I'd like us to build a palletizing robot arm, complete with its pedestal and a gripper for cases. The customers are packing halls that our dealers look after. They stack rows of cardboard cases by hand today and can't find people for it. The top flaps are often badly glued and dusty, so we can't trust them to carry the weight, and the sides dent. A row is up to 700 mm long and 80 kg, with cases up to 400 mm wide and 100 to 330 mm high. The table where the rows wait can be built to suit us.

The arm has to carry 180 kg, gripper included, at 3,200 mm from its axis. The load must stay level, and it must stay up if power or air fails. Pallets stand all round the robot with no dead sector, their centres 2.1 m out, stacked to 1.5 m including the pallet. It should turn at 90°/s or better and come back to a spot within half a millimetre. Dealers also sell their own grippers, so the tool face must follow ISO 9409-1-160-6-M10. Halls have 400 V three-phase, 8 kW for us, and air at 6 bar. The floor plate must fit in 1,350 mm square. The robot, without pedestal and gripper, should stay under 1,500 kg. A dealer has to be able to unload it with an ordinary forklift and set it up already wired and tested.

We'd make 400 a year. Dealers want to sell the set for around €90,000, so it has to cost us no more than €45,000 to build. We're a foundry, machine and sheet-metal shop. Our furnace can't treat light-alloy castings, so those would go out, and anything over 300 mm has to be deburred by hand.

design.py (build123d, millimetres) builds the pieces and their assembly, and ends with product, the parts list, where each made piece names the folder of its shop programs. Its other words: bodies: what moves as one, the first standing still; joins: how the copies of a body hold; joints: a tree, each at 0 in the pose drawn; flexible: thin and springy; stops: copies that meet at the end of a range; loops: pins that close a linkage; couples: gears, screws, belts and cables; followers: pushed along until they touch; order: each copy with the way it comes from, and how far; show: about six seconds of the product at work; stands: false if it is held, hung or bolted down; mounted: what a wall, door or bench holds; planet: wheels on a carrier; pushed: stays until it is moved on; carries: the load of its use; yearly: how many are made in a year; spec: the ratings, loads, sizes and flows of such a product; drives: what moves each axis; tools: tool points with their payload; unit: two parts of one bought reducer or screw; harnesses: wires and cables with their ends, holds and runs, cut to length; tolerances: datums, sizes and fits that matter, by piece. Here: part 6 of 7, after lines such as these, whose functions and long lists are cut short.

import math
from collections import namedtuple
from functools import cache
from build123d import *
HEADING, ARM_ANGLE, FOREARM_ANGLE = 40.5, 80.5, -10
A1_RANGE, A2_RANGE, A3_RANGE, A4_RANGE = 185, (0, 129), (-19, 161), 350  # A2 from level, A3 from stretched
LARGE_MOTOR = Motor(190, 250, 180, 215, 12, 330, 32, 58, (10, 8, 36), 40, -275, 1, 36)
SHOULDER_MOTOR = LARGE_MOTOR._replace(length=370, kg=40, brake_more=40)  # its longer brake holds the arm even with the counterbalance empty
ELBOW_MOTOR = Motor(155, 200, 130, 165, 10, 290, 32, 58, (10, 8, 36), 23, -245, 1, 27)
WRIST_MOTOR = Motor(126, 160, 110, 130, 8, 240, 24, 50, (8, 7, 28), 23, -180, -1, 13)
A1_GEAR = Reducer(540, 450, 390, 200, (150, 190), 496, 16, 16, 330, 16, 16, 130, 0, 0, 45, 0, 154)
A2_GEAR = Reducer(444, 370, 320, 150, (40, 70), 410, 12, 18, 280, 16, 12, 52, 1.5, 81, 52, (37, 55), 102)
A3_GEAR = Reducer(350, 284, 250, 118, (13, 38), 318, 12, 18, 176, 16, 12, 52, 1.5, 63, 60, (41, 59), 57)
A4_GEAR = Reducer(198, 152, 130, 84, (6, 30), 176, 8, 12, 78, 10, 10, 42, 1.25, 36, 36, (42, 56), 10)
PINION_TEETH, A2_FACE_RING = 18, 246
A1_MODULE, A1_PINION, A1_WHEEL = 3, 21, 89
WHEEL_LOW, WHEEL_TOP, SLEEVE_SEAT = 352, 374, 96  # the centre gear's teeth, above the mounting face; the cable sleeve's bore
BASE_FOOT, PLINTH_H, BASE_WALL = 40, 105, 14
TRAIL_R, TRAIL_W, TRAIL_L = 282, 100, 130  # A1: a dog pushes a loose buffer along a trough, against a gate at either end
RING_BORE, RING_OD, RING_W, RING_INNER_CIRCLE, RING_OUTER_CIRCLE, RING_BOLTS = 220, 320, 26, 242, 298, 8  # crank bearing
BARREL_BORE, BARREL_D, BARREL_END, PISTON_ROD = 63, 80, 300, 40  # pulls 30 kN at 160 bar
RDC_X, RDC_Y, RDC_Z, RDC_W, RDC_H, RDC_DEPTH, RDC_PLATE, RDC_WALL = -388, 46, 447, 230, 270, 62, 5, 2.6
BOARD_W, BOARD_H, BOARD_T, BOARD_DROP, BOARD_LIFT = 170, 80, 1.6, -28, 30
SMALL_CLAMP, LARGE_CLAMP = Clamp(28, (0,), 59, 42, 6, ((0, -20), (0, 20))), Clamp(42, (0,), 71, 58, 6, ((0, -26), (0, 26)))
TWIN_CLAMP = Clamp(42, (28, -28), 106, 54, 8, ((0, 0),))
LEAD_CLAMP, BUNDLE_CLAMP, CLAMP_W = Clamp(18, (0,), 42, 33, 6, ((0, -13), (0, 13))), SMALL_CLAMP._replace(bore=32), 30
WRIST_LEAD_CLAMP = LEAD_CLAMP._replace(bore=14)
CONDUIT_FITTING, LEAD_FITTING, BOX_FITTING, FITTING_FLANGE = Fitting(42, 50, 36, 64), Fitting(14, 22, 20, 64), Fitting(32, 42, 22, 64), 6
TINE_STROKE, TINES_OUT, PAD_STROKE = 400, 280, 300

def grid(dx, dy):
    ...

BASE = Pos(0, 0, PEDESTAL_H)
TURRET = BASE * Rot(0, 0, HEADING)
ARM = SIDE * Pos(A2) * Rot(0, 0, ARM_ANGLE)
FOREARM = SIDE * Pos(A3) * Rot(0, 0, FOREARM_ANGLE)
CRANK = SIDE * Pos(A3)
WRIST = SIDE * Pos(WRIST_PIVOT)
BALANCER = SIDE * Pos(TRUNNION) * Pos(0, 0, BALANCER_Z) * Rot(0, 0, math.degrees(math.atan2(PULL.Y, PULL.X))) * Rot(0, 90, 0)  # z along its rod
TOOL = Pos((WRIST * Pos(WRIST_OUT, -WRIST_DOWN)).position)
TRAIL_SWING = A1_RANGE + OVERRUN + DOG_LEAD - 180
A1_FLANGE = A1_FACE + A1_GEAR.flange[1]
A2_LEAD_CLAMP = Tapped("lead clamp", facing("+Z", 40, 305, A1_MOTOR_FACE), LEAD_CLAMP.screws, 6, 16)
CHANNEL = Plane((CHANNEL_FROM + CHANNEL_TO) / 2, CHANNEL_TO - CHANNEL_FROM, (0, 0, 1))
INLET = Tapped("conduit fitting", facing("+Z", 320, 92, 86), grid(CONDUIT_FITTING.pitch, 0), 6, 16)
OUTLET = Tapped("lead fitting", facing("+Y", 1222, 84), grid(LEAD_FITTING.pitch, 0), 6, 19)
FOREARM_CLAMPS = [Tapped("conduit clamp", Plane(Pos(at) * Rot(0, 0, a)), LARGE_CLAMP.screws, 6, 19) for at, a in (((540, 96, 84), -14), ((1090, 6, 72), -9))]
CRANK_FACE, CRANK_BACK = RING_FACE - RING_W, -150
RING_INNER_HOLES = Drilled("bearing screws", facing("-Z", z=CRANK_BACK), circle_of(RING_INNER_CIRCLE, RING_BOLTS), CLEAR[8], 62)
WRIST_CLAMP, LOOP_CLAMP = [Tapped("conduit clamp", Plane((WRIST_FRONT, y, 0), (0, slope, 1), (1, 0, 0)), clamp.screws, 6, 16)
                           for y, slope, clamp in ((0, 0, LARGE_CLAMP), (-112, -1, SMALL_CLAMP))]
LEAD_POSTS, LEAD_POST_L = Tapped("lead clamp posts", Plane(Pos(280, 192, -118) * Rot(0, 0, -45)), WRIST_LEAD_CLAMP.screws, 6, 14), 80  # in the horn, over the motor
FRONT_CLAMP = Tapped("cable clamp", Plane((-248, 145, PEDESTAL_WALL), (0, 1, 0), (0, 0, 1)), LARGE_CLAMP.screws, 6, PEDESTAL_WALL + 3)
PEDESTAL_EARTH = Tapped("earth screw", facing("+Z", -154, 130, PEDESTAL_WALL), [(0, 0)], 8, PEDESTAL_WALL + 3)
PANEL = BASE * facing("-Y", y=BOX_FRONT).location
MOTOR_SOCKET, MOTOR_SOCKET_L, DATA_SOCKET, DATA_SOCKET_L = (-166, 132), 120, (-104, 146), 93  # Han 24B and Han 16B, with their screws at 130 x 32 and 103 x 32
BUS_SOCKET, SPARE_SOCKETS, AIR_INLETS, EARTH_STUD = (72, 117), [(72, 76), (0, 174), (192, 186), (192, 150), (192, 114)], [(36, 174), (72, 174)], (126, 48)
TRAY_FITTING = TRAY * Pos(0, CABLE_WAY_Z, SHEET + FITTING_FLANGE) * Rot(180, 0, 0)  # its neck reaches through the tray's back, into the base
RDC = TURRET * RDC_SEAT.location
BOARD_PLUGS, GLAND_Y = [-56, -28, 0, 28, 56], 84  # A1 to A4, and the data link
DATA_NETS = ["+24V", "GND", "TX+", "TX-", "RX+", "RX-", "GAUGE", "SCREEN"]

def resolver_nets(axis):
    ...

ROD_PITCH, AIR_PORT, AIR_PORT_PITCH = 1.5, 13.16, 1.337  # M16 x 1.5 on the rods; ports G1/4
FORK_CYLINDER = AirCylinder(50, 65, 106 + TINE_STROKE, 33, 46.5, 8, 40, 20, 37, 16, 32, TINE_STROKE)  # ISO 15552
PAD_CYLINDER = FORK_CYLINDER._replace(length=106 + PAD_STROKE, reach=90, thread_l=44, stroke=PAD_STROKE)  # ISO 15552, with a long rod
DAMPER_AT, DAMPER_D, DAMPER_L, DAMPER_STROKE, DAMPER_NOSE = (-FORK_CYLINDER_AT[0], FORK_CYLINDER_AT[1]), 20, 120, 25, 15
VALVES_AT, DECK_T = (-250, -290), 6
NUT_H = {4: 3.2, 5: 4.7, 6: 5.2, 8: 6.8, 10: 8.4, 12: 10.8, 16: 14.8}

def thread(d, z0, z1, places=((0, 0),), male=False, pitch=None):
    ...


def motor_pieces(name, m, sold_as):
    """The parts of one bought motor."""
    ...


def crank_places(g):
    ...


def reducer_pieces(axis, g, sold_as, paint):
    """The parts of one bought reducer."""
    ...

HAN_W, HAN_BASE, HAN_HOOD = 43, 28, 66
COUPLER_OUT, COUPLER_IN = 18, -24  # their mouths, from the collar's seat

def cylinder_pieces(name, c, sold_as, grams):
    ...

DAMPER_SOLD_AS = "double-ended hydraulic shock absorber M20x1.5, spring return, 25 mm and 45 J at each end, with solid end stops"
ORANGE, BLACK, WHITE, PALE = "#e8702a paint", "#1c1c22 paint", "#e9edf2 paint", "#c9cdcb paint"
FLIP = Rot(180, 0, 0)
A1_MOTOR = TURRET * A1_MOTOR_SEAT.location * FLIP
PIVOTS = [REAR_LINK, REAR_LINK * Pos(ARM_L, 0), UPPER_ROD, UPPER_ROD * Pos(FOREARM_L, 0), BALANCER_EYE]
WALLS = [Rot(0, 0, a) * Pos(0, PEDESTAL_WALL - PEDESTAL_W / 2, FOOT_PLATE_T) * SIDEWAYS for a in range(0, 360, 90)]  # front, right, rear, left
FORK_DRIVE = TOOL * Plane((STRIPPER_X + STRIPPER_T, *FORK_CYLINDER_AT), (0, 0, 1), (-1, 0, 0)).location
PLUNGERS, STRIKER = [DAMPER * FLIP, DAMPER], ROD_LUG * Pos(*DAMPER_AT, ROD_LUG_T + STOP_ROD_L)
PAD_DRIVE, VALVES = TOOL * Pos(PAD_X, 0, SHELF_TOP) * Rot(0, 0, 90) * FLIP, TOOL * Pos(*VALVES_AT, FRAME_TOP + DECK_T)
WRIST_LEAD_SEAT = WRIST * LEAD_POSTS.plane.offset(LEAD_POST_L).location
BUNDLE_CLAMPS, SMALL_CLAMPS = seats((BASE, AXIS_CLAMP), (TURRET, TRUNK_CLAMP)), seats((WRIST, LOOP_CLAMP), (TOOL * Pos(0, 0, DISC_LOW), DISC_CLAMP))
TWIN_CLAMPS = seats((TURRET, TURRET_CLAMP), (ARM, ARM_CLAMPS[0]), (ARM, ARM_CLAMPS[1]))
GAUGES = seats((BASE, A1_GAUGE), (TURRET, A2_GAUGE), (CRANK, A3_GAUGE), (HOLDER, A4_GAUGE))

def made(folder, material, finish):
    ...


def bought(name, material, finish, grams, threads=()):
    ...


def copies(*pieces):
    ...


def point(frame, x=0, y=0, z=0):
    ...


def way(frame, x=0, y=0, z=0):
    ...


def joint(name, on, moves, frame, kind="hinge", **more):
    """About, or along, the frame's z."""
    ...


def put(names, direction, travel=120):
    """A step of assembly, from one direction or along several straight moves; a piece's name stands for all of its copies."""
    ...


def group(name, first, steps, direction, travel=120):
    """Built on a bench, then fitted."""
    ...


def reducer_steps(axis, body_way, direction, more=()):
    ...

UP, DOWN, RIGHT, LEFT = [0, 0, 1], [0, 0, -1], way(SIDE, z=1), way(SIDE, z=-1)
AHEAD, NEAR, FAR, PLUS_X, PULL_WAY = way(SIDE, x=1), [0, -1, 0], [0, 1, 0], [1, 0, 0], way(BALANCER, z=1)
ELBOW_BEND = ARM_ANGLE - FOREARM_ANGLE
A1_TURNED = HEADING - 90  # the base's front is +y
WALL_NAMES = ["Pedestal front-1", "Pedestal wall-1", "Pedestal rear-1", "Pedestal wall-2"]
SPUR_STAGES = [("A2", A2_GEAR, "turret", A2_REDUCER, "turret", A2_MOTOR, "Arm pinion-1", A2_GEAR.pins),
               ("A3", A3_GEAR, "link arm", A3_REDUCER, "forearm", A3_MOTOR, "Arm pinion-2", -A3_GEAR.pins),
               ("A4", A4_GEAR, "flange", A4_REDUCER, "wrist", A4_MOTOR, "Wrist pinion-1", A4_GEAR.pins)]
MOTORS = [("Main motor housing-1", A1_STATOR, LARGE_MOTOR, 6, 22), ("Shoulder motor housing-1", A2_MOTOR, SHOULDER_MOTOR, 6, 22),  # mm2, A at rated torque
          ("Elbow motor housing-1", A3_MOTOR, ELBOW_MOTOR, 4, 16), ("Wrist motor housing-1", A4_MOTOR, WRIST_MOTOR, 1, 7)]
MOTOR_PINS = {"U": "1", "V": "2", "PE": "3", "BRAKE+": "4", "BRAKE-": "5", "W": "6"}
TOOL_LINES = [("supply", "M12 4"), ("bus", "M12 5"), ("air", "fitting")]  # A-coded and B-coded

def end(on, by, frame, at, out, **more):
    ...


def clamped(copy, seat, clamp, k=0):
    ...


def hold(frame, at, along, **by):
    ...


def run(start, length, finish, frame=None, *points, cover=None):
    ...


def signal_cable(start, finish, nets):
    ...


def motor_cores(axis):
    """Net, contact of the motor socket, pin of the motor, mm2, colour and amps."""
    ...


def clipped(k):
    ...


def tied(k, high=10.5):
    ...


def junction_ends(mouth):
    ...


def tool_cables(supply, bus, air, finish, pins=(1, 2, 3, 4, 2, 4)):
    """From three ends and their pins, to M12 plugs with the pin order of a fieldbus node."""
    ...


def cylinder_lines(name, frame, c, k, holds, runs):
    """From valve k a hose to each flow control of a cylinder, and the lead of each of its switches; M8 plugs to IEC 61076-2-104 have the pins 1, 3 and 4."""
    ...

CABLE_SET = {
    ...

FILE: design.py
    "holds": {
        "box": hold(TRAY_FITTING, (0, 0, BOX_FITTING.high / 2), (0, 0, 1), by="Box fitting-1"),
        **{name: clamped(f"Bundle clamp-{k + 1}", BUNDLE_CLAMPS[k], BUNDLE_CLAMP) for k, name in enumerate(("base", "turret"))},
        "power3 tie": tied(0, 11.5), "resolver3 tie": tied(1, 8.5),
        "A4 lead": clamped("Wrist lead clamp-1", WRIST_LEAD_SEAT, WRIST_LEAD_CLAMP),
        **{f"{conduit} {place}": clamped(f"Twin clamp-{k + 1}", TWIN_CLAMPS[k], TWIN_CLAMP, side)
           for side, conduit in enumerate(("motor", "tool")) for k, place in enumerate(("deck", "shoulder", "elbow"))},
        "A2 lead": clamped("Lead clamp-1", TURRET * A2_LEAD_CLAMP.plane.location, LEAD_CLAMP),
        "wrist": clamped("Large clamp-1", WRIST * WRIST_CLAMP.plane.location, LARGE_CLAMP),
        **{f"gland{k + 1}": hold(RDC, (x, GLAND_Y, -6), (0, 0, 1), by=f"Box gland-{k + 1}") for k, x in enumerate(BOARD_PLUGS)},
        "inlet": hold(FOREARM * INLET.plane.location, (0, 0, CONDUIT_FITTING.high / 2), (0, 0, 1), by="Conduit fitting-1"),
        "outlet": hold(FOREARM * OUTLET.plane.location, (0, 0, LEAD_FITTING.high / 2), (0, 0, 1), by="Lead fitting-1"),
        **{name: clamped(f"Forearm clamp-{k + 1}", FOREARM * FOREARM_CLAMPS[k].plane.location, LARGE_CLAMP) for k, name in enumerate(("forearm rear", "forearm front"))}},
    "runs": [
        # Service loops lie in the tray, so that the connector box can be laid down 300 mm before the base with all its leads on.
        run("motors", 520, "box", PANEL, (-130, 130, -52), (0, 140, -55), (85, 135, -55), (118, 95, -45), (85, 55, -28), (30, 55, -28), cover="ties"),
        run("data", 480, "box", PANEL, (-75, 150, -28), (20, 150, -25), (105, 150, -25), (125, 100, -15), (90, 42, -10), (30, 42, -15)),
        run("bus", 480, "box", PANEL, (40, 112, -42), (-40, 115, -22), (-120, 100, -22), (-135, 62, -22), (-90, 42, -22), (-30, 52, -28)),
        run("air", 500, "box", PANEL, (10, 168, -48), (-60, 160, -30), (-135, 115, -22), (-150, 70, -40), (-100, 45, -40), (-35, 55, -35)),
        run("earth", 520, "box", PANEL, (110, 110, -12), (60, 145, -10), (-30, 135, -10), (-85, 90, -15), (-50, 60, -25)),
        run("bar", 170, "box"), run("base earth", 190, "box", PANEL, (60, 95, -52), (25, 80, -28), (2, 62, -42)),
        # The cable set runs under the plinth and rises on the axis, where its loose cores and torsion cables take up the twist; it is laid with A1 in the middle of its range.
        run("box", 183, "base", cover="sleeve"), run("motor shoulder", 100, "arm earth"),
        run("base", 1090, "turret", TURRET, (0, 0, 200), (0, 0, 600), (-30, -8, 700), (-109, -27, 735), (-188, -46, 710), (-218, -54, 660), cover="braid"),
        *[run("turret", length, f"gland{k + 1}", TURRET, (-230, -40, 490), (-275, RDC_Y - x - 15, 490)) for k, (x, length) in enumerate(zip(BOARD_PLUGS, (390, 295, 275, 285, 290)))],
        *[run(f"gland{k}", 90, f"J{k}") for k in range(1, 6)],
        run("turret", 365, "power1", TURRET, (-210, -30, 510), (-185, 40, 480), (-160, 110, 510), cover="sleeve"),
        run("turret", 395, "resolver1", TURRET, (-210, -30, 510), (-185, 40, 490), (-160, 110, 520)),
        run("turret", 680, "A2 lead", TURRET, (-205, -20, 460), (-160, 70, 424), (-168, 200, 424), (-110, 295, 426), cover="sleeve"),
        run("A2 lead", 540, "power2", TURRET, (130, 290, 480), (125, 215, 660), (165, 180, 760), cover="sleeve"),
        run("A2 lead", 480, "resolver2", TURRET, (140, 295, 490), (170, 230, 620), (215, 205, 700)),
        run("turret", 570, "motor deck", TURRET, (-195, -45, 470), (-135, -70, 435), (-80, -150, 425), (40, -215, 428), cover="sleeve"),
        run("turret", 645, "tool deck", TURRET, (-195, -45, 450), (-138, -70, 418), (-105, -170, 420), (20, -268, 428), cover="sleeve"),
        run("motor deck", 800, "motor shoulder", TURRET, (260, -230, 450), (370, -285, 520), (410, -315, 650), cover="conduit 32"),
        run("tool deck", 950, "tool shoulder", TURRET, (290, -280, 420), (410, -295, 380), (500, -310, 450), (512, -317, 640), cover="conduit 32"),
        *[run(f"{conduit} shoulder", 882, f"{conduit} elbow", ARM * CHANNEL.location, (-330, y, 312), (330, y, 312), cover="sleeve") for conduit, y in (("motor", 21), ("tool", -21))],
        run("motor elbow", 720, "inlet", FOREARM, (10, -50, 320), (80, 50, 320), (200, 105, 300), (300, 100, 225), cover="conduit 32"),
        run("tool elbow", 900, "forearm rear", FOREARM, (90, -40, 350), (220, 60, 365), (350, 130, 290), (410, 150, 160), cover="conduit 32"),
        run("inlet", 455, "power3 tie", FOREARM, (300, 75, 10), (220, 10, -35), (128, -16, -36), (86, -16, -90), cover="sleeve"), run("power3 tie", 59, "power3", cover="sleeve"),
        run("inlet", 440, "resolver3 tie", FOREARM, (300, 90, 10), (220, 35, -35), (140, 18, -34), (84, 16, -90), cover="sleeve"), run("resolver3 tie", 72, "resolver3", cover="sleeve"),
        run("inlet", 1100, "outlet", FOREARM, (350, 88, 10), (480, 70, -10), (1120, -20, 0), (1205, 10, 0), cover="sleeve"),
        run("outlet", 570, "A4 lead", WRIST, (-50, 270, 0), (80, 320, -10), (190, 275, -20), cover="grey sleeve"),
        run("A4 lead", 108, "power4", cover="grey sleeve"), run("A4 lead", 130, "resolver4"),
        run("forearm rear", 560, "forearm front", cover="conduit 32"),
        run("forearm front", 900, "wrist", WRIST, (-144, -20, 135), (-20, -105, 165), (96, -110, 170), (213, -55, 170), (340, -10, 160), (410, 0, 80), cover="conduit 32"),
        run("wrist", 180, "junction supply", WRIST, (440, 25, -85)), run("wrist", 210, "junction bus", WRIST, (440, 40, -95)), run("wrist", 240, "junction air", WRIST, (435, 60, -80))],
    "wires": [
        *[[net, f"motors.{pin}", f"power{axis}.{motor_pin}", f"{size} mm2 {colour} flex 600 V", amps] for axis in (1, 2, 3) for net, pin, motor_pin, size, colour, amps in motor_cores(axis)],
        *[["PE", f"bar.{k + 1}", to, f"{size} mm2 green-yellow flex"]
          for k, (to, size) in enumerate((("motors.PE", 6), *[(f"power{n}.{MOTOR_PINS['PE']}", size) for n, size in enumerate((6, 6, 4, 1.5), 1)],
                                          ("arm earth.1", 4), ("base earth.1", 10), ("earth.1", 10)))]],
    "cables": [
        {"kind": f"5x{MOTORS[3][3]} screened robot cable", "d": 8.4, "from": "motors", "to": "power4",
         "cores": [[net, pin, motor_pin, colour, amps] for net, pin, motor_pin, _, colour, amps in motor_cores(4)]},
        *[signal_cable(f"J{k}", f"resolver{k}", resolver_nets(k)) for k in range(1, 5)], signal_cable("J5", "data", DATA_NETS),
        *tool_cables("bus", "bus", "air", "junction", (3, 4, 5, 6, 1, 2))]}
TOOL_LOOP = {  # a wearing part, with a plug or a push-in fitting at each end
    "name": "Tool loop",
    "ends": {**junction_ends(COUPLER_OUT), **{f"valve {name}": end("Valve terminal-1", by, VALVES, (32, y, 26), (1, 0, 0)) for (name, by), y in zip(TOOL_LINES, (0, -22, 22))}},
    "holds": {"clip": clipped(5), **{name: clamped(f"Small clamp-{k + 1}", SMALL_CLAMPS[k], SMALL_CLAMP) for k, name in enumerate(("loop", "gripper"))}},
    "runs": [
        run("junction supply", 185, "clip", WRIST, (468, 28, 115)), run("junction bus", 230, "clip", WRIST, (475, 42, 130), cover="violet sleeve"), run("junction air", 235, "clip", WRIST, (450, 60, 100)),
        run("clip", 205, "loop", WRIST, (450, -8, -48), (430, -40, -66), (412, -72, -42), cover="sleeve"),
        run("loop", 1150, "gripper", TOOL, (240, -10, 110), (325, -110, -60), (330, -140, -250), (325, -30, -335), (320, 60, -190), (270, 20, -50), cover="conduit 21"),
        *[run("gripper", length, name, TOOL, (72, -22, -38), (45, -70, -42), (-30, -200 + y, -46), (-118, VALVES_AT[1] + 5 + y, -62))
          for name, y, length in (("valve bus", -22, 490), ("valve supply", 0, 470), ("valve air", 22, 490))]],
    "cables": tool_cables("junction supply", "junction bus", "junction air", "valve")}
CABLE_FOOT = WALLS[0] * FRONT_CLAMP.plane.location
CONNECTING_CABLES = {  # from the cabinet, as far as the foot of the pedestal
    "name": "Connecting cables",
    "ends": {
        "motors": end("Motor socket-1", "heavy-duty 24", PANEL, (MOTOR_SOCKET[0], MOTOR_SOCKET[1] - MOTOR_SOCKET_L / 2 - 26, HAN_BASE + 36), (0, -1, 0), drawn="Motor plug-1"),
        "data": end("Data socket-1", "heavy-duty 16", PANEL, (DATA_SOCKET[0], DATA_SOCKET[1] - DATA_SOCKET_L / 2 - 26, HAN_BASE + 36), (0, -1, 0), drawn="Data plug-1"),
        "bus": end("Round socket-1", "M23 6", PANEL, (*BUS_SOCKET, 76), (0, 0, 1), drawn="Bus plug-1"),
        "air": end("Air coupling-1", "fitting", PANEL, (*AIR_INLETS[0], 46), (0, 0, 1)),
        "earth": end("Earth stud-1", "ring M8", PANEL, (*EARTH_STUD, NUT_H[8]), (-1, -0.4, 0), row=NEAR),
        "pedestal earth": end("Pedestal earth screw-1", "ring M8", WALLS[0] * PEDESTAL_EARTH.plane.location, (0, 0, 0), (-0.3, 1, 0), row=NEAR),
        "cabinet": {"by": "open", "at": point(CABLE_FOOT, -122, 0, 230), "out": FAR}},
    "holds": {"gather": {"at": [-190, -590, 380], "along": [0.3, -0.2, 1]}, "clamp": clamped("Pedestal clamp-1", CABLE_FOOT, LARGE_CLAMP)},
    "runs": [run("motors", 226, "gather"), run("data", 270, "gather"), run("bus", 450, "gather", BASE, (30, -650, 90), (-100, -620, -50), cover="violet sleeve"),
             run("air", 480, "gather", BASE, (10, -635, 130), (-110, -610, -35)), run("earth", 410, "gather", BASE, (20, -560, 0), (-120, -580, -70)),
             run("gather", 238, "clamp", cover="sleeve"), run("pedestal earth", 130, "clamp"), run("clamp", 267, "cabinet", cover="sleeve")],
    "wires": [["PE", f"{name}.1", f"cabinet.{k + 1}", "16 mm2 green-yellow flex"] for k, name in enumerate(("earth", "pedestal earth"))],
    "cables": [{"kind": kind, "d": d, "from": name, "to": "cabinet"} for name, kind, d in (
        ("motors", "motor connecting cable", 28), ("data", "data connecting cable", 9), ("bus", "fieldbus cable", 8), ("air", "PU hose 10x7", 10))]}

HARNESSES = [
    CABLE_SET, TOOL_LOOP,
    cylinder_lines("Fork", FORK_DRIVE, FORK_CYLINDER, 0,
                   {"drop": clipped(2), "runner": clipped(3), "turn": clipped(4),
                    **{name: tied(k) for k, name in enumerate(("front tie", "middle tie", "rear tie"), 2)}},
                   [run("front valve", 335, "drop", TOOL, (-240, -290, 30), (-170, -235, 0)), run("rear valve", 285, "drop", TOOL, (-215, -285, 15), (-165, -232, -15)),
                    run("front input", 160, "drop", TOOL, (-215, -200, -75), (-165, -208, -85)), run("rear input", 135, "drop", TOOL, (-205, -205, -80), (-165, -212, -90)),
                    run("drop", 145, "runner", cover="spiral"), run("runner", 145, "turn", cover="spiral"), run("turn", 210, "front tie", TOOL, (-140, 105, -260)),
                    run("turn", 230, "middle tie", TOOL, (-135, 105, -260)), run("middle tie", 130, "rear tie"),
                    *[run(f"{side} tie", length, f"{side} {part}") for side, part, length in (("front", "port", 67), ("front", "switch", 47), ("rear", "port", 75), ("rear", "switch", 53))]]),
    cylinder_lines("Pad", PAD_DRIVE, PAD_CYLINDER, 1,
                   {"drop": clipped(0), "runner": clipped(1), "tie": tied(5)},
                   [run("front valve", 235, "drop", TOOL, (-245, -252, 5), (-215, -220, -40)), run("rear valve", 210, "drop", TOOL, (-222, -245, -3), (-208, -214, -50)),
                    run("front input", 115, "drop", TOOL, (-245, -205, -82)), run("rear input", 100, "drop", TOOL, (-235, -207, -85)),
                    run("drop", 145, "runner", cover="spiral"), run("runner", 130, "front port"), run("runner", 140, "front switch"), run("runner", 240, "tie", TOOL, (-220, -15, -130)),
                    run("tie", 95, "rear port"), run("tie", 75, "rear switch")]),
    CONNECTING_CABLES]

product = {
    "name": "Four-axis palletizing robot, 180 kg, with pedestal and fork gripper",
    "yearly": 400,
    "pieces": {  # the shop's furnace takes no A356, so these castings go out to be heat-treated to T6 before milling
        **reducer_pieces("A1", A1_GEAR, "hollow cycloidal reducer, 4900 N m, with main bearings and centre gear", "blackened steel"),
        **reducer_pieces("A2", A2_GEAR, "cycloidal reducer, 7000 N m, ratio 234, with main bearings", ORANGE),
        **reducer_pieces("A3", A3_GEAR, "cycloidal reducer, 4900 N m, ratio 211, with main bearings", ORANGE),
        **reducer_pieces("A4", A4_GEAR, "cycloidal reducer, 780 N m, ratio 73, with main bearings", BLACK),
        **motor_pieces("Main motor", LARGE_MOTOR, "AC servo motor 400 V, 6 kW, 36 N m at standstill, 4500 rpm, with oil-tight shaft seal, resolver, winding sensor and 24 V brake 45 N m"),
        **motor_pieces("Shoulder motor", SHOULDER_MOTOR, "AC servo motor 400 V, 6 kW, 36 N m at standstill, 4500 rpm, with oil-tight shaft seal, resolver, winding sensor and 24 V brake 72 N m"),
        **motor_pieces("Elbow motor", ELBOW_MOTOR, "AC servo motor 400 V, 5 kW, 26 N m at standstill, 4500 rpm, with oil-tight shaft seal, resolver, winding sensor and 24 V brake 36 N m"),
        **motor_pieces("Wrist motor", WRIST_MOTOR, "AC servo motor 400 V, 2.5 kW, 11 N m at standstill, 4500 rpm, with oil-tight shaft seal, resolver, winding sensor and 24 V brake 13 N m"),
        **cylinder_pieces("Fork cylinder", FORK_CYLINDER, "ISO air cylinder 50 x 400, cushioned, 1178 N at 6 bar, with two 24 V position switches", (2150, 1360)),
        **cylinder_pieces("Pad cylinder", PAD_CYLINDER, "ISO air cylinder 50 x 300, cushioned, long rod, 1178 N at 6 bar, with two 24 V position switches", (1840, 1260)),
        "Pedestal foot": made("pedestal_foot", "mild steel S235", PALE),
        "Pedestal wall": made("pedestal_wall", "mild steel S235", PALE),
        "Pedestal front": made("pedestal_front", "mild steel S235", PALE),
        "Pedestal rear": made("pedestal_rear", "mild steel S235", PALE),
        "Hatch": made("hatch", "steel DC01", PALE),
        "Hatch screw": {"bought": "ISO7380 M6x12"},
        "Pedestal earth screw": {"bought": "ISO4762 M8x12"},
        "Pedestal top": made("pedestal_top", "mild steel S235", PALE),
        "Base": made("base", "ductile iron", ORANGE),
        "Base bolt": {"bought": "ISO4017 M24x70", "finish": "blackened steel"},
        "Base pin": bought("locating pin DIN 6321 B, 20", "hardened steel", "ground steel", 65),
        "Flat-sided pin": bought("flat-sided locating pin DIN 6321 C, 20", "hardened steel", "ground steel", 45),
        "Trailing buffer": bought("block buffer 100 x 100 x 130, with steel end plates and a sliding sole", "polyurethane", "black rubber", 1900),
        "Drum cover": made("drum_cover", "ABS", "black plastic"),
        "Drum end": made("drum_end", "ABS", "black plastic"),
        "Drum washer": bought("large washer ISO 7093 M6", "steel", "zinc steel", 3),
        "Drum screw": {"bought": "ISO7380 M6x16"},
        "Connector box": made("connector_box", "steel DC01", BLACK),
        "Box screw": {"bought": "ISO7380 M4x12"},
        "Roof screw": {"bought": "ISO4762 M4x6"},
        "Terminal tray": made("terminal_tray", "steel DC01", "zinc steel"),
        "Tray end": made("tray_end", "mild steel S235", "zinc steel"),
        "Roof strip": made("roof_strip", "mild steel S235", "zinc steel"),
        "Tray screw": {"bought": "ISO7380 M6x12"},
        "Panel gasket": made("panel_gasket", "foam", "black rubber"),
        "Base earth screw": {"bought": "ISO4762 M6x12"},
        "Earth bar": bought("earth bar, 11 ways of 16 mm2", "brass", "brass", 150),
        "Earth bar screw": {"bought": "ISO4762 M4x12"},
        "Earth bar nut": {"bought": "ISO10511 M4"},
        "Box fitting": bought("split flange cable gland with a sealing insert for many leads, 32", "PA6", "black plastic", 35),
        "Box fitting screw": {"bought": "ISO7380 M6x16"},
        "Box fitting nut": {"bought": "ISO7040 M6"},
        "Motor socket": bought("modular heavy-duty bulkhead socket, size 24B, 500 V: 3 crimp modules of 3 x 40 A for 10 mm2, 2 of 6 x 16 A, earthed frame",
                               "aluminium", "grey paint", 420, thread(4, 0, 6, grid(32, MOTOR_SOCKET_L + 10))),
        "Motor plug": bought("modular heavy-duty hood plug, size 24B, with locking levers and M40 gland for cable of 22 to 32", "aluminium", "light grey paint", 520),
        "Data socket": bought("heavy-duty bulkhead socket, size 16B, 500 V, crimp contacts", "aluminium", "grey paint", 300, thread(4, 0, 6, grid(32, DATA_SOCKET_L + 10))),
        "Data plug": bought("heavy-duty hood plug, size 16B, with locking levers", "aluminium", "light grey paint", 300),
        "Socket screw": {"bought": "ISO4762 M4x8"},
        "Round socket": bought("M23 panel socket, crimp contacts", "brass", "nickel", 60, thread(20, 0, -16, male=True, pitch=1.5) + thread(23, 10, 22, male=True, pitch=1)),
        "Bus plug": bought("M23 cable plug with coupling nut", "brass", "nickel", 110, thread(23, 12, 22, pitch=1)),
        "Socket cap": bought("M23 protective cap", "brass", "nickel", 25, thread(23, 12, 22, pitch=1)),
        "Air coupling": bought("bulkhead air coupling, 7.2 mm, for 10 mm hose", "brass", "nickel", 120, thread(20, 0, -18, male=True, pitch=1.5)),
        "Panel nut": bought("panel nut M20x1.5", "brass", "nickel", 7, thread(20, 0, 4, pitch=1.5)),
        "Earth stud": {"bought": "ISO4762 M8x20"},
        "Earth nut": {"bought": "ISO4032 M8"},
        "A1 case O-ring": {"bought": "ORING 445x3"},
        "Centre gear bearing": bought("ball bearing 61818, 90 x 115 x 13", "bearing steel 100Cr6", "ground steel", 280),
        "Sleeve seal": bought("shaft seal 90 x 110 x 12", "rubber NBR", "black rubber", 60),
        "A1 carrier bolt": {"bought": "ISO4762 M16x60"},
        "A1 case bolt": {"bought": "ISO4762 M16x70"},
        "Dog foot": made("dog_foot", "structural steel S355", BLACK),
        "Dog blade": made("dog_blade", "structural steel S355", BLACK),
        "Dog bolt": {"bought": "ISO4762 M16x100"},
        "Turret": made("turret", "ductile iron", ORANGE),
        "Cable sleeve": made("cable_sleeve", "steel C45", "blackened steel"),
        "Sleeve screw": {"bought": "ISO4762 M6x16"},
        "Main motor O-ring": {"bought": "ORING 185x2"},
        "Shoulder motor O-ring": {"bought": "ORING 185x2"},
        "Main motor screw": {"bought": "ISO4762 M12x30"},
        "Shaft key": bought("parallel key DIN 6885 A 10 x 8 x 36", "steel C45", "steel", 21),
        "Turret pinion": made("turret_pinion", "case-hardening steel 16MnCr5", "ground steel"),
        "Pinion washer": made("pinion_washer", "free-cutting steel 11SMnPb30", "blackened steel"),
        "Turret pinion screw": {"bought": "ISO4017 M12x25"},
        "Arm pinion": made("arm_pinion", "case-hardening steel 16MnCr5", "ground steel"),
        "Arm pinion screw": {"bought": "ISO4762 M12x70"},
        "Pocket plate": made("pocket_plate", "mild steel S235", BLACK),
        "Fork pocket": made("fork_pocket", "mild steel S235", BLACK),
        "Pocket washer": {"bought": "ISO7089 M20"},
        "Pocket bolt": {"bought": "ISO4017 M20x40"},
        "Link bracket": made("link_bracket", "ductile iron", ORANGE),
        "Bracket bolt": {"bought": "ISO4762 M16x55"},
        "Bracket dowel": {"bought": "ISO2338 10x40"},
        "Flat-sided dowel": bought("flat-sided (diamond) locating pin, 10 g6 x 25 on a shank of 10 m6 x 15", "hardened steel", "ground steel", 18),
        "Resolver plate": made("resolver_plate", "aluminium 5052-H32", BLACK),
        "Resolver plate screw": {"bought": "ISO4762 M8x16"},
        "Hood gasket": made("hood_gasket", "foam", "black rubber"),
        "Resolver hood": made("resolver_hood", "ABS", "black plastic"),
        "Hood screw": {"bought": "ISO7380 M4x8"},
        "Board standoff": bought("hexagon standoff M3 x 30, male and female", "brass", "nickel", 6, thread(3, 0, -4, male=True) + thread(3, BOARD_LIFT, BOARD_LIFT - 8)),
        "Resolver board": made("resolver_board", "FR4", "green"),
        "Board screw": {"bought": "ISO4762 M3x8"},
        "Box gland": bought("EMC cable gland M16x1.5", "brass", "nickel", 28, thread(16, 0, -10, male=True, pitch=1.5)),
        "Gland nut": bought("panel nut M16x1.5", "brass", "nickel", 5, thread(16, 0, 4, pitch=1.5)),
        "A2 case O-ring": {"bought": "ORING 365x3"},
        "A2 face O-ring": {"bought": "ORING 246x3"},
        "A2 carrier bolt": {"bought": "ISO4762 M16x80"},
        "A2 case bolt": {"bought": "ISO4762 M12x60"},
        "Stop cam": made("stop_cam", "structural steel S355", ORANGE),
        "Stop cam bolt": {"bought": "ISO4762 M12x80"},
        "Link arm": made("link_arm", "aluminium A356", ORANGE),
        "Arm earth screw": {"bought": "ISO4762 M6x12"},
        "Channel strip": made("channel_strip", "steel DC01", BLACK),
        "Strip screw": {"bought": "ISO7380 M5x12"},
        "Trunnion block": made("trunnion_block", "aluminium 7075-T6", BLACK),
        "Trunnion bush": bought("flanged composite bush 40 x 44 x 30", "steel with bronze and PTFE", "bronze", 70),
        "Trunnion pin": made("trunnion_pin", "alloy steel 42CrMo4", "blackened steel"),
        "Trunnion screw": {"bought": "ISO4762 M5x12", "finish": "blackened steel"},
        "Barrel": made("barrel", "structural steel S355", "blackened steel"),
        "Gland": made("gland", "ductile iron", "blackened steel"),
        "Gland O-ring": {"bought": "ORING 58x3"},
        "Rod seal": bought("metal-cased hydraulic rod seal 40 x 50 x 8", "rubber NBR", "black rubber", 12),
        "Rod bush": bought("wrapped bush 40 x 44 x 20", "steel with bronze and PTFE", "bronze", 38),
        "Rod wiper": bought("metal-cased rod wiper 40 x 50 x 7", "rubber NBR", "black rubber", 12),
        "Oil pipe": made("oil_pipe", "mild steel S235", "zinc steel"),
        "Pipe O-ring": {"bought": "ORING 12.5x2"},
        "Cylinder tie rod": {"bought": "ROD M12x350"},
        "Tie rod nut": {"bought": "ISO4032 M12"},
        "Accumulator": bought("diaphragm accumulator 0.75 l, 250 bar, nitrogen at 98 bar, with seal", "steel", BLACK, 2800, thread(14, 0, -12, male=True)),
        "Pressure gauge": bought("pressure gauge 40 mm, 250 bar, rear stem M10x1 with seal", "brass", "steel", 90, thread(10, 0, -8, male=True, pitch=1)),
        "Filling coupling": bought("test and filling coupling M10x1, 630 bar, with check valve, seal and cap", "steel", "zinc steel", 70, thread(10, 0, -8, male=True, pitch=1)),
        "Gland plug": bought("screw plug M10x1 with seal", "steel", "zinc steel", 8, thread(10, 0, -8, male=True, pitch=1)),
        "Bursting plug": bought("screw plug M10x1 with seal and a bursting disc of 250 bar", "steel", "zinc steel", 8, thread(10, 0, -8, male=True, pitch=1)),
        "Breather": bought("sintered breather filter M10x1", "brass", "brass", 6, thread(10, 0, -7, male=True, pitch=1)),
        "Front cover": made("front_cover", "aluminium 6063-T6", BLACK),
        "Rear cover": made("rear_cover", "aluminium 6063-T6", BLACK),
        "Front lid": made("front_lid", "aluminium 5052-H32", BLACK),
        "Rear lid": made("rear_lid", "aluminium 5052-H32", BLACK),
        "Cover tie rod": {"bought": "ROD M6x592"},
        "Cover nut": {"bought": "DIN1587 M6", "finish": "blackened steel"},
        "Piston rod": made("piston_rod", "alloy steel 42CrMo4", "chrome"),
        "Piston seal": bought("hydraulic piston seal 63 x 53 x 7.6", "rubber NBR", "black rubber", 9),
        "Piston guide ring": {**bought("split guide ring 63 x 1.5 x 5.6", "PTFE", "brown plastic", 5), "flexible": True},
        "Eye stud": {"bought": "ROD M24x60"},
        "Balancer eye": made("balancer_eye", "ductile iron", BLACK),
        "A3 case O-ring": {"bought": "ORING 279x3"},
        "Carrier ring": made("carrier_ring", "structural steel S355", ORANGE),
        "A3 carrier bolt": {"bought": "ISO4762 M16x80", "finish": ORANGE},
        "A3 case bolt": {"bought": "ISO4762 M12x50", "finish": ORANGE},
        "Forearm": made("forearm", "aluminium A356", BLACK),
        "Elbow motor O-ring": {"bought": "ORING 135x2"},
        "Elbow motor screw": {"bought": "ISO4762 M10x30"},
        "Crank bearing outer ring": bought("bolted crossed roller bearing 220 x 320 x 26, sealed", "bearing steel 100Cr6", "blackened steel", 4300),
        "Crank bearing inner ring": bought("bolted crossed roller bearing 220 x 320 x 26, sealed", "bearing steel 100Cr6", "blackened steel", 3700, thread(8, RING_W, 0, RING_INNER_HOLES.points)),
        "Outer ring screw": {"bought": "ISO4762 M8x30"},
        "Crank screw": {"bought": "ISO4762 M8x70"},
        "Crank": made("crank", "aluminium A356", ORANGE),
        "Rear link": made("rear_link", "aluminium A356", ORANGE),
        "Rod tube": made("rod_tube", "structural steel S355", BLACK),
        "Rod eye": made("rod_eye", "aluminium A356", ORANGE),
        "Rod cross pin": bought("spring pin ISO 8752 8 x 45", "spring steel", "blackened steel", 12),
        "Pivot bearing outer ring": bought("sealed cylindrical roller bearing NNF 5008, 40 x 68 x 38", "bearing steel 100Cr6", "ground steel", 240),
        "Pivot bearing inner ring": bought("sealed cylindrical roller bearing NNF 5008, 40 x 68 x 38", "bearing steel 100Cr6", "ground steel", 320),
        "Pivot circlip": {**bought("internal circlip DIN 472 68 x 2.5", "spring steel", "blackened steel", 17), "flexible": True},
        "Pivot spacer": made("pivot_spacer", "steel C45", "blackened steel"),
        "Fork pin": made("fork_pin", "alloy steel 42CrMo4", "blackened steel"),
        "Rod pin": made("rod_pin", "alloy steel 42CrMo4", "blackened steel"),
        "Pivot cap": made("pivot_cap", "aluminium 7075-T6", ORANGE),
        "Pivot nut": made("pivot_nut", "free-cutting steel 11SMnPb30", "zinc steel"),
        "Pivot screw": {"bought": "ISO4762 M12x90"},
        "Wrist bearing cup": bought("taper roller bearing 30210, 50 x 90 x 21.75", "bearing steel 100Cr6", "ground steel", 190),
        "Wrist bearing cone": bought("taper roller bearing 30210, 50 x 90 x 21.75", "bearing steel 100Cr6", "ground steel", 350),
        "Wrist seal": bought("shaft seal 60 x 90 x 8", "rubber NBR", "black rubber", 45),
        "Wrist pin": made("wrist_pin", "alloy steel 42CrMo4", "blackened steel"),
        "Wrist spacer": made("wrist_spacer", "steel C45", "blackened steel"),
        "Cone spacer": made("cone_spacer", "steel C45", "blackened steel"),
        "Wrist shim": bought("shim ring DIN 988, 50 x 62, from a set of 0.8 to 1.2", "spring steel", "steel", 8),
        "Wrist cap": made("wrist_cap", "aluminium 7075-T6", ORANGE),
        "Wrist cap screw": {"bought": "ISO4762 M16x40", "finish": "blackened steel"},
        "Wrist housing": made("wrist_housing", "aluminium A356", ORANGE),
        "A4 case O-ring": {"bought": "ORING 147x3"},
        "A4 case bolt": {"bought": "ISO4762 M8x30"},
        "Wrist motor O-ring": {"bought": "ORING 115x2"},
        "Wrist motor screw": {"bought": "ISO4762 M8x30"},
        "Wrist shaft key": bought("parallel key DIN 6885 A 8 x 7 x 28", "steel C45", "steel", 11),
        "Wrist pinion": made("wrist_pinion", "case-hardening steel 16MnCr5", "ground steel"),
        "Wrist pinion screw": {"bought": "ISO4762 M8x55"},
        "Tool flange": made("tool_flange", "steel C45", "zinc steel"),
        "A4 carrier bolt": {"bought": "ISO4762 M10x30"},
        "Tool adapter": made("tool_adapter", "aluminium 7075-T6", "aluminium"),
        "Tool screw": {"bought": "ISO4762 M10x30"},
        "Tool dowel": bought("flat-sided (diamond) locating pin, 10 g6 x 6 on a shank of 10 m6 x 10", "hardened steel", "ground steel", 8),
        "Gripper disc": made("gripper_disc", "aluminium 6061-T6", BLACK),
        "Disc washer": {"bought": "ISO7089 M12", "finish": "blackened steel"},
        "Neck screw": {"bought": "ISO4762 M12x50"},
        "Neck dowel": {"bought": "ISO2338 12x30"},
        "Bridge": made("bridge", "aluminium 6063-T6", WHITE),
        "Runner": made("runner", "aluminium 6063-T6", WHITE),
        "Clip runner": made("clip_runner", "aluminium 6063-T6", WHITE),
        "Backing plate": made("backing_plate", "structural steel S355", "zinc steel"),
        "End beam": made("end_beam", "aluminium 6063-T6", WHITE),
        "Post block": made("post_block", "aluminium 6061-T6", "aluminium"),
        "Post block screw": {"bought": "ISO7380 M5x16"},
        "Valve deck": made("valve_deck", "aluminium 5052-H32", WHITE),
        "Disc bolt": {"bought": "ISO4762 M12x55", "finish": "blackened steel"},
        "Disc nut": {"bought": "ISO7040 M12"},
        "Front side plate": made("front_side_plate", "mild steel S235", WHITE),
        "Rear side plate": made("rear_side_plate", "mild steel S235", WHITE),
        "Long post": made("long_post", "structural steel S355", "zinc steel"),
        "Long post bolt": {"bought": "ISO4762 M12x190"},
        "Post nut": {"bought": "ISO7040 M12"},
        "Stripper": made("stripper", "aluminium 5052-H32", WHITE),
        "Guide block": made("guide_block", "aluminium 6061-T6", "aluminium"),
        "Guide bush": bought("compact linear ball bearing KH 30 x 40 x 50, sealed at both ends, with grease holes, 2700 N", "bearing steel 100Cr6", "steel", 95),
        "Grease nipple": bought("grease nipple DIN 71412 A M6", "steel", "zinc steel", 3, thread(6, 0, -5.5, male=True)),
        "Guide block screw": {"bought": "ISO4762 M8x70"},
        "Guide block nut": {"bought": "ISO7040 M8"},
        "Guide bar": made("guide_bar", "hardened shaft steel", "ground steel"),
        "Bar washer": bought("extra large washer ISO 7094 M12", "steel", "zinc steel", 43),
        "Bar end screw": {"bought": "ISO4762 M12x25"},
        "Bar shoe": made("bar_shoe", "aluminium 7075-T6", "aluminium"),
        "Bar screw": {"bought": "ISO4762 M12x30"},
        "Shoe washer": {"bought": "ISO7089 M10"},
        "Shoe screw": {"bought": "ISO4762 M10x40"},
        "Yoke": made("yoke", "aluminium 6061-T6", WHITE),
        "Rod lug": made("rod_lug", "aluminium 6061-T6", WHITE),
        "Stop rod": made("stop_rod", "aluminium 6061-T6", "aluminium"),
        "Striker": made("striker", "structural steel S355", "zinc steel"),
        "Stop rod screw": {"bought": "ISO4762 M8x30"},
        "Thrust plate": made("thrust_plate", "structural steel S355", "zinc steel"),
        "Shock absorber body": bought(DAMPER_SOLD_AS, "steel", "blackened steel", 250, thread(DAMPER_D, -DAMPER_L / 2, DAMPER_L / 2, male=True, pitch=1.5)),
        "Shock absorber plunger": bought(DAMPER_SOLD_AS, "chromed steel C45", "chrome", 30),
        "Shock absorber nut": bought("lock nut M20x1.5, 8 high", "steel", "blackened steel", 17, thread(DAMPER_D, 0, 8, pitch=1.5)),
        "Flow control": bought("one-way exhaust flow control valve G1/4, banjo, for 8 mm hose", "brass", "nickel", 45, thread(AIR_PORT, 0, -8, male=True, pitch=AIR_PORT_PITCH)),
        "Rail strip": made("rail_strip", "structural steel S355", "zinc steel"),
        "Fork upright": made("fork_upright", "aluminium 6063-T6", WHITE),
        "Tine rail": made("tine_rail", "aluminium 6063-T6", WHITE),
        "Tine": made("tine", "structural steel S355", "zinc steel"),
        "Tine screw": {"bought": "ISO4762 M8x25"},
        "Fork cylinder screw": {"bought": "ISO4762 M8x25"},
        "Fork rod nut": {"bought": "ISO4035 M16x1.5"},
        "Pad cylinder screw": {"bought": "ISO4762 M8x20"},
        "Pad rod nut": {"bought": "ISO4035 M16x1.5"},
        "Press bar": made("press_bar", "aluminium 6061-T6", "aluminium"),
        "Hold-down pad": made("hold_down_pad", "foam", "black rubber"),
        "Pad guide": made("pad_guide", "hardened shaft steel", "ground steel"),
        "Pad guide screw": {"bought": "ISO10642 M10x40"},
        "Pad bush": bought("flanged linear plain bearing 20 x 32 x 80", "aluminium", "anodised aluminium", 150),
        "Pad bush screw": {"bought": "ISO4762 M5x25"},
        "Pad bush nut": {"bought": "ISO7040 M5"},
        "Valve terminal": bought("valve terminal, two bistable 5/2 valves 24 V, with inlet check valve, pressure switch, four inputs and fieldbus node", "aluminium", "blue paint", 650),
        "Valve screw": {"bought": "ISO4762 M6x25"},
        "Valve nut": {"bought": "ISO7040 M6"},
        "Bundle clamp": bought("split pipe clamp DIN 3015-1, 32", "PP", "black plastic", 40),
        "Bundle clamp screw": {"bought": "ISO4762 M6x55"},
        "Small clamp": bought("split pipe clamp DIN 3015-1, 28", "PP", "black plastic", 45),
        "Small clamp screw": {"bought": "ISO4762 M6x55"},
        "Twin clamp": bought("split twin pipe clamp DIN 3015-3, 42", "PP", "black plastic", 75),
        "Twin clamp screw": {"bought": "ISO4762 M8x70"},
        "Large clamp": bought("split pipe clamp DIN 3015-1, 42", "aluminium", "aluminium", 190),
        "Large clamp screw": {"bought": "ISO4762 M6x75"},
        "Junction bracket": made("junction_bracket", "mild steel S235", "zinc steel"),
        "Bulkhead coupler": bought("M12 bulkhead coupler, socket to plug, M16x1.5", "brass", "nickel", 25, thread(16, 0, -12, male=True, pitch=1.5)),
        "Coupler nut": bought("panel nut M16x1.5", "brass", "nickel", 5, thread(16, 0, 4, pitch=1.5)),
        "Bulkhead union": bought("push-in bulkhead union for 10 mm hose, M20x1.5", "brass", "nickel", 55, thread(20, 0, -18, male=True, pitch=1.5)),
        "Union nut": bought("panel nut M20x1.5", "brass", "nickel", 7, thread(20, 0, 4, pitch=1.5)),
        "P-clip": bought("rubber-lined P-clip DIN 3016, 16 x 9", "steel", "zinc steel", 6),
        "P-clip screw": {"bought": "ISO7380 M4x6"},
        "Lead post": bought("hexagon standoff M6 x 80, 13 across, male and female", "steel", "zinc steel", 90, thread(6, 0, -12, male=True) + thread(6, LEAD_POST_L, LEAD_POST_L - 14)),
        "Wrist lead clamp": bought("split pipe clamp DIN 3015-1, 14", "PP", "black plastic", 30),
        "Wrist lead clamp screw": {"bought": "ISO4762 M6x45"},
        "Forearm clamp": bought("split pipe clamp DIN 3015-1, 42, PP", "PP", "black plastic", 70),
        "Forearm clamp screw": {"bought": "ISO4762 M6x70", "finish": "blackened steel"},
        "Lead clamp": bought("split pipe clamp DIN 3015-1, 18", "PP", "black plastic", 28),
        "Lead clamp screw": {"bought": "ISO4762 M6x45"},
        "Conduit fitting": bought("split flange fitting for corrugated conduit 32", "PA6", "black plastic", 30),
        "Lead fitting": bought("split flange cable gland, 14", "PA6", "black plastic", 15),
        "Fitting screw": {"bought": "ISO4762 M6x16"},
        "Pedestal clamp": bought("split pipe clamp DIN 3015-1, 42, with rubber insert", "PP", "black plastic", 70),
        "Pedestal clamp screw": {"bought": "ISO4762 M6x70"},
        "Tie mount": bought("bonded mount 20 x 20 for a stainless cable tie", "aluminium", "aluminium", 2),
        "Oil plug": bought("magnetic screw plug DIN 908 M14x1.5 with seal", "steel", "zinc steel", 18, thread(14, 0, -12, male=True)),
        "Taper plug": bought("taper screw plug DIN 906 M14x1.5", "steel", "zinc steel", 9, thread(14, 0, -10, male=True)),
        "Stop buffer": bought("steel-faced stop buffer 80 x 80 with M12 stud", "polyurethane", "black rubber", 750, thread(12, 0, -24, male=True)),
        "Elbow buffer": bought("stop buffer 63 x 63 with M10 stud", "polyurethane", "black rubber", 260, thread(10, 0, -20, male=True)),
        "Gauge cartridge": bought("mastering gauge cartridge with feeler and cap", "stainless steel", "steel", 70, thread(8, 0, -14, male=True)),
        "Notch pin": made("notch_pin", "free-cutting steel 11SMnPb30", "zinc steel"),
        "Gauge holder": made("gauge_holder", "mild steel S235", "zinc steel"),
        "Gauge holder screw": {"bought": "ISO10642 M6x20"},
    },
    "bodies": {
        "frame": [*copies("Pedestal foot", "Pedestal front", "Pedestal wall", "Pedestal rear", "Hatch", "Hatch screw", "Pedestal earth screw",
            "Pedestal top", "Base", "Base bolt", "Base pin", "Flat-sided pin", "Drum cover", "Drum end", "Drum washer", "Drum screw", "Terminal tray", "Tray end",
            "Roof strip", "Tray screw", "Base earth screw", "Earth bar", "Earth bar screw", "Earth bar nut", "Box fitting", "Box fitting screw", "Box fitting nut",
            "Panel gasket", "Connector box", "Box screw", "Roof screw", "Motor socket", "Motor plug", "Data socket", "Data plug", "Socket screw", "Round socket",
            "Bus plug", "Socket cap", "Air coupling", "Panel nut", "Earth stud", "Earth nut", "A1 reducer carrier", "Sleeve seal", "A1 carrier bolt", "Pedestal clamp",
            "Pedestal clamp screw"), "Bundle clamp-1", "Bundle clamp screw-1", "Bundle clamp screw-2", "Oil plug-5", "Gauge cartridge-1"],
        "trailing stop": ["Trailing buffer-1"],
        "turret": [*copies("A1 reducer case", "A1 main bearing", "A1 output seal", "A1 case O-ring", "A1 case bolt", "Dog foot", "Dog blade", "Dog bolt", "Turret",
            "Cable sleeve", "Sleeve screw", "Main motor housing", "Main motor stator", "Main motor brake", "Main motor resolver", "Main motor seal", "Main motor O-ring",
            "Shoulder motor housing", "Shoulder motor stator", "Shoulder motor brake", "Shoulder motor resolver", "Shoulder motor seal", "Shoulder motor O-ring",
            "Main motor screw", "Pocket plate", "Fork pocket", "Pocket washer", "Pocket bolt", "Link bracket", "Bracket bolt", "Bracket dowel", "Flat-sided dowel", "Resolver plate",
            "Resolver plate screw", "Hood gasket", "Resolver hood", "Hood screw", "Board standoff", "Resolver board", "Board screw", "Box gland", "Gland nut",
            "A2 reducer carrier", "A2 face O-ring", "A2 carrier bolt", "Trunnion pin", "Trunnion screw", "Lead clamp", "Lead clamp screw", "Stop buffer"),
            "Pivot bearing outer ring-1", "Pivot circlip-1", "Bundle clamp-2", "Bundle clamp screw-3", "Bundle clamp screw-4", "Twin clamp-1", "Twin clamp screw-1",
            "Oil plug-1", "Gauge cartridge-2"],
        "A1 centre gear": [*copies("A1 centre gear", "Centre gear bearing")],
        "A1 rotor": [*copies("Turret pinion", "Pinion washer", "Turret pinion screw"), "Main motor rotor-1", "Shaft key-1"],
        "A2 rotor": ["Shoulder motor rotor-1", "Shaft key-2", "Arm pinion-1", "Arm pinion screw-1"],
        "A3 rotor": [*copies("Elbow motor rotor"), "Shaft key-3", "Arm pinion-2", "Arm pinion screw-2"],
        "link arm": [*copies("A2 reducer case", "A2 main bearing", "A2 output seal", "A2 case O-ring", "A2 case bolt", "Stop cam", "Stop cam bolt", "Link arm",
            "Arm earth screw", "Channel strip", "Strip screw", "A3 reducer carrier", "Carrier ring", "A3 carrier bolt"), "Pivot bearing inner ring-5", "Pivot spacer-5",
            "Fork pin-3", "Pivot screw-5", "Twin clamp-2", "Twin clamp-3", "Twin clamp screw-2", "Twin clamp screw-3", "Oil plug-2", "Taper plug-1", "Elbow buffer-1"],
        "A2 crank 1": ["A2 crankshaft-1"],
        "A2 crank 2": ["A2 crankshaft-2"],
        "A2 crank 3": ["A2 crankshaft-3"],
        "balancer": [*copies("Trunnion block", "Trunnion bush", "Barrel", "Gland", "Gland O-ring", "Rod seal", "Rod bush", "Rod wiper", "Oil pipe", "Pipe O-ring",
            "Cylinder tie rod", "Tie rod nut", "Accumulator", "Pressure gauge", "Filling coupling", "Gland plug", "Bursting plug", "Breather", "Front cover",
            "Rear cover", "Front lid", "Rear lid", "Cover tie rod", "Cover nut")],
        "piston": [*copies("Piston rod", "Piston seal", "Piston guide ring", "Eye stud", "Balancer eye"), "Pivot bearing outer ring-5", "Pivot circlip-5"],
        "forearm": [*copies("A3 reducer case", "A3 main bearing", "A3 output seal", "A3 case O-ring", "A3 case bolt", "Forearm", "Elbow motor housing",
            "Elbow motor stator", "Elbow motor brake", "Elbow motor resolver", "Elbow motor seal", "Elbow motor O-ring", "Elbow motor screw", "Crank bearing outer ring",
            "Outer ring screw", "Wrist bearing cup", "Wrist seal", "Forearm clamp", "Forearm clamp screw", "Conduit fitting", "Lead fitting", "Fitting screw",
            "Notch pin"), *copies("Tie mount")[:2], "Oil plug-3", "Taper plug-2", "Elbow buffer-2"],
        "A3 crank 1": ["A3 crankshaft-1"],
        "A3 crank 2": ["A3 crankshaft-2"],
        "A3 crank 3": ["A3 crankshaft-3"],
        "crank": [*copies("Crank bearing inner ring", "Crank screw", "Crank"), "Pivot bearing outer ring-2", "Pivot bearing inner ring-3", "Pivot circlip-2",
            "Pivot spacer-3", "Rod pin-1", "Pivot cap-3", "Pivot screw-3", "Gauge cartridge-3"],
        "rear link": [*copies("Rear link"), "Pivot bearing inner ring-1", "Pivot bearing inner ring-2", "Pivot spacer-1", "Pivot spacer-2", "Fork pin-1",
            "Fork pin-2", "Pivot cap-1", "Pivot cap-2", "Pivot screw-1", "Pivot screw-2"],
        "upper rod": [*copies("Rod tube", "Rod eye", "Rod cross pin"), "Pivot bearing outer ring-3", "Pivot bearing outer ring-4", "Pivot circlip-3",
            "Pivot circlip-4"],
        "wrist": [*copies("Pivot nut", "Wrist bearing cone", "Wrist pin", "Wrist spacer", "Cone spacer", "Wrist shim", "Wrist cap", "Wrist cap screw", "Wrist housing",
            "A4 reducer case", "A4 main bearing", "A4 output seal", "A4 case O-ring", "A4 case bolt", "Wrist motor housing", "Wrist motor stator", "Wrist motor brake",
            "Wrist motor resolver", "Wrist motor seal", "Wrist motor O-ring", "Wrist motor screw", "Large clamp", "Large clamp screw", "Gauge holder", "Gauge holder screw", "Junction bracket",
            "Bulkhead coupler", "Coupler nut", "Bulkhead union", "Union nut", "Lead post", "Wrist lead clamp", "Wrist lead clamp screw"), "P-clip-6", "P-clip screw-6",
            "Pivot bearing inner ring-4", "Pivot spacer-4", "Rod pin-2", "Pivot screw-4", "Small clamp-1", "Small clamp screw-1", "Small clamp screw-2", "Oil plug-4",
            "Gauge cartridge-4"],
        "flange": [*copies("A4 reducer carrier", "Tool flange", "A4 carrier bolt", "Tool adapter", "Tool screw", "Tool dowel", "Gripper disc", "Neck screw",
            "Neck dowel", "Bridge", "Runner", "End beam", "Post block", "Post block screw", "Valve deck", "Disc bolt", "Disc nut", "Front side plate",
            "Rear side plate", "Long post", "Long post bolt", "Post nut", "Stripper", "Guide block", "Guide bush", "Guide block screw", "Guide block nut",
            "Fork cylinder body", "Fork cylinder screw", "Pad cylinder body", "Pad cylinder screw", "Pad bush", "Pad bush screw", "Pad bush nut", "Valve terminal",
            "Valve screw", "Valve nut", "Clip runner", "Disc washer", "Backing plate", "Grease nipple", "Thrust plate", "Shock absorber body", "Shock absorber nut",
            "Flow control"), *copies("P-clip")[:5], *copies("P-clip screw")[:5], *copies("Tie mount")[2:], "Small clamp-2", "Small clamp screw-3", "Small clamp screw-4", "Oil plug-6"],
        "A4 crank 1": ["A4 crankshaft-1"],
        "A4 crank 2": ["A4 crankshaft-2"],
        "A4 crank 3": ["A4 crankshaft-3"],
        "A4 rotor": [*copies("Wrist motor rotor", "Wrist shaft key", "Wrist pinion", "Wrist pinion screw")],
        "fork": [*copies("Guide bar", "Bar washer", "Bar end screw", "Bar shoe", "Bar screw", "Shoe washer", "Shoe screw", "Yoke", "Rod lug", "Fork upright",
            "Tine rail", "Tine", "Tine screw", "Fork cylinder rod", "Fork rod nut", "Rail strip", "Stop rod", "Striker", "Stop rod screw")],
        **{f"plunger {k}": [f"Shock absorber plunger-{k}"] for k in (1, 2)},
        "pad": [*copies("Pad cylinder rod", "Pad rod nut", "Press bar", "Hold-down pad", "Pad guide", "Pad guide screw")],
    },
    "joins": [
        *[[wall, other, "weld"] for k, wall in enumerate(WALL_NAMES) for other in ("Pedestal foot-1", "Pedestal top-1", WALL_NAMES[k - 1])],  # MIG
        *[[f"Fork pocket-{k}", f"Pocket plate-{k}", "weld"] for k in (1, 2)], ["Dog blade-1", "Dog foot-1", "weld"],
        *[[part, "Terminal tray-1", "weld"] for part in copies("Tray end", "Roof strip")],  # TIG
        *[[runner, other, "weld"] for runner in copies("Clip runner", "Runner") for other in copies("Bridge", "End beam")],
        ["Valve deck-1", "Clip runner-1", "weld"], ["Valve deck-1", "End beam-1", "weld"],
        *[[upright, other, "weld"] for upright in copies("Fork upright") for other in copies("Yoke", "Tine rail")], ["Rod lug-1", "Yoke-1", "weld"],
        *[[pin, "Pedestal top-1", "press"] for pin in copies("Base pin", "Flat-sided pin")], *[[pin, "Turret-1", "press"] for pin in copies("Bracket dowel", "Flat-sided dowel")],
        *[[pin, "Tool adapter-1", "press"] for pin in copies("Neck dowel")], ["Notch pin-1", "Forearm-1", "press"],
        ["Tool dowel-1", "Tool flange-1", "press"], ["Centre gear bearing-1", "A1 centre gear-1", "press"], ["Sleeve seal-1", "A1 reducer carrier-1", "press"],
        *[[f"Pivot bearing outer ring-{k + 1}", eye, "press"] for k, eye in enumerate(copies("Link bracket", "Crank", "Rod eye", "Balancer eye"))],
        *[[part, "Forearm-1", "press"] for part in copies("Wrist bearing cup", "Wrist seal")],
        *[[bush, "Trunnion block-1", "press"] for bush in copies("Trunnion bush")], *[[part, "Gland-1", "press"] for part in copies("Rod seal", "Rod bush", "Rod wiper")],
        ["Cable sleeve-1", "Turret-1", "glue"],
        ["Motor plug-1", "Motor socket-1", "snap"], ["Data plug-1", "Data socket-1", "snap"],  # held by locking levers
        *[[bush, block, "press"] for bush, block in zip(copies("Guide bush"), copies("Guide block"))], ["Hold-down pad-1", "Press bar-1", "glue"],
        *[[mount, on, "glue"] for mount, on in zip(copies("Tie mount"), ["Elbow motor housing-1"] * 2 + ["Fork cylinder body-1"] * 3 + ["Pad cylinder body-1"])],
        *[[f"Rod eye-{k}", "Rod tube-1", "glue"] for k in (1, 2)], *[[f"Rod cross pin-{k}", f"Rod eye-{k}", "press"] for k in (1, 2)],
        # thread-locker on the screws of reducers, pinions and pivots, the eye stud and the pad is not listed
    ],
    "joints": [
        joint("A1", "frame", "turret", BASE * Pos(0, 0, A1_FLANGE), range=[-A1_RANGE - A1_TURNED, A1_RANGE - A1_TURNED]),
        joint("trailing stop", "frame", "trailing stop", BASE * Pos(0, 0, PLINTH_H + TRAIL_W / 2), range=[-TRAIL_SWING, TRAIL_SWING], lifts_off=True),
        joint("A2", "turret", "link arm", ARM, range=[a - ARM_ANGLE for a in A2_RANGE]),
        # The ends of A3 depend on A2: buffers stop the forearm as it folds against the link arm, and as it rises 19 degrees above level.
        # The controller keeps it from hanging back past 115 degrees below level, and keeps the gripper off the robot.
        joint("A3", "link arm", "forearm", FOREARM * FLIP, range=[a - ELBOW_BEND for a in A3_RANGE]),
        joint("wrist pivot", "forearm", "wrist", WRIST),
        joint("A4", "wrist", "flange", TOOL, range=[-A4_RANGE + HEADING, A4_RANGE + HEADING]),
        joint("crank", "forearm", "crank", CRANK * Pos(0, 0, CRANK_FACE)),
        joint("rear link", "turret", "rear link", PIVOTS[0]),
        joint("upper rod", "crank", "upper rod", PIVOTS[2]),
        joint("balancer swing", "turret", "balancer", BALANCER * Rot(0, -90, 0)),
        joint("balancer stroke", "balancer", "piston", BALANCER * Pos(0, 0, BARREL_END), "slide", range=[-5, 250]),
        joint("A1 centre gear", "turret", "A1 centre gear", BASE * Pos(0, 0, WHEEL_TOP)),
        joint("A1 rotor", "turret", "A1 rotor", A1_MOTOR * FLIP),
        *[joint(f"{axis} rotor", body, f"{axis} rotor", motor) for axis, _, _, _, body, motor, _, _ in SPUR_STAGES],
        *[joint(f"{axis} crank {k + 1}", body, f"{axis} crank {k + 1}", frame * at, axis=way(motor, z=1))
          for axis, g, body, frame, _, motor, *_ in SPUR_STAGES for k, at in enumerate(crank_places(g))],
        joint("fork", "flange", "fork", FORK_DRIVE, "slide", range=[-TINES_OUT, TINE_STROKE - TINES_OUT]),
        joint("pad", "flange", "pad", PAD_DRIVE, "slide", range=[0, PAD_STROKE]),
        *[joint(f"plunger {k + 1}", "flange", f"plunger {k + 1}", at * Pos(0, 0, DAMPER_L / 2), "slide", range=[-DAMPER_STROKE, 0]) for k, at in enumerate(PLUNGERS)],
    ],
    "loops": [{"between": pair, "at": point(PIVOTS[k]), "axis": RIGHT} for pair, k in ((["rear link", "crank"], 1), (["upper rod", "wrist"], 3), (["piston", "link arm"], 4))],
    "followers": [{"joint": "trailing stop", "between": ["Trailing buffer-1", "Dog blade-1"], "pushed": True},
                  *[{"joint": f"plunger {k}", "between": [f"Shock absorber plunger-{k}", other], "toward": 1} for k, other in ((1, "Rod lug-1"), (2, "Striker-1"))]],
    "stops": [{"joint": "trailing stop", "at": side * TRAIL_SWING, "between": ["Trailing buffer-1", "Base-1"]} for side in (-1, 1)],
    "couples": [
        {"follows": "A1 centre gear", "drive": "A1", "ratio": A1_GEAR.pins, "between": ["A1 centre gear-1", "A1 reducer carrier-1"], "unit": True},
        {"follows": "A1 rotor", "drive": "A1 centre gear", "ratio": -A1_WHEEL / A1_PINION, "between": ["Turret pinion-1", "A1 centre gear-1"]},
        *[{"follows": f"{axis} crank {k}", "drive": axis, "ratio": turns, "between": [f"{axis} crankshaft-{k}", f"{axis} reducer {output}-1"], "unit": True}
          for (axis, *_, turns), output in zip(SPUR_STAGES, ("case", "case", "carrier")) for k in (1, 2, 3)],
        # where the motor stands on the case, the carrier's own turn adds to the spur stage's ratio
        *[{"follows": f"{axis} rotor", "drive": f"{axis} crank 1", "ratio": -g.planet / PINION_TEETH - (carrier != body) / g.pins, "between": [wheel, f"{axis} crankshaft-1"],
           "planet": carrier != body} for axis, g, carrier, _, body, _, wheel, _ in SPUR_STAGES],
    ],
    # Rated and peak are motor torque x ratio x 0.8, within the reducer's rating. At full reach and load the shoulder bears 10000 N m:
    # the counterbalance takes 5600 and the motor 4400.
    "drives": [
        {"joint": "A1", "by": ["Main motor stator-1", "Main motor rotor-1"], "rated": 4900, "peak": 12000, "speed": 105, "brake": True},
        {"joint": "A2", "by": ["Shoulder motor stator-1", "Shoulder motor rotor-1"], "rated": 6700, "peak": 17000, "speed": 95, "brake": True},
        {"joint": "A3", "by": ["Elbow motor stator-1", "Elbow motor rotor-1"], "rated": 4350, "peak": 11000, "speed": 95, "brake": True},
        {"joint": "A4", "by": ["Wrist motor stator-1", "Wrist motor rotor-1"], "rated": 640, "peak": 1900, "speed": 300, "brake": True},
        {"joint": "fork", "by": ["Fork cylinder body-1", "Fork cylinder rod-1"], "rated": 990, "peak": 1178, "speed": 600},
        {"joint": "pad", "by": ["Pad cylinder body-1", "Pad cylinder rod-1"], "rated": 990, "peak": 1178, "speed": 500},
    ],
    "tools": [{"on": "Tool flange-1", "at": point(TOOL), "payload_kg": 180}],
    "harnesses": HARNESSES,
    "tolerances": {"together": [["Tool adapter", "Gripper disc"]]},
    "order": [
        # The robot is built and wired as a unit; pedestal and gripper are fitted to it where it is to work.
        {"put": ["Base-1"]}, put("Trailing buffer", UP), put("Gauge cartridge-1", way(GAUGES[0], z=1), 40), put("Bundle clamp-1", DOWN), put(copies("Bundle clamp screw")[:2], DOWN),
        *group("waist", "Turret", [
            *reducer_steps("A1", UP, DOWN, [*group("centre gear", "A1 centre gear", [put("Centre gear bearing", UP)], UP), put("Oil plug-5", DOWN)]), put("A1 case bolt", DOWN),
            *group("dog", "Dog foot", [put("Dog blade", DOWN)], DOWN, 200), put("Dog bolt", DOWN), put("Cable sleeve", UP, 320), put("Sleeve screw", UP), put("Sleeve seal", DOWN)], UP, 300),
        put("A1 carrier bolt", DOWN),
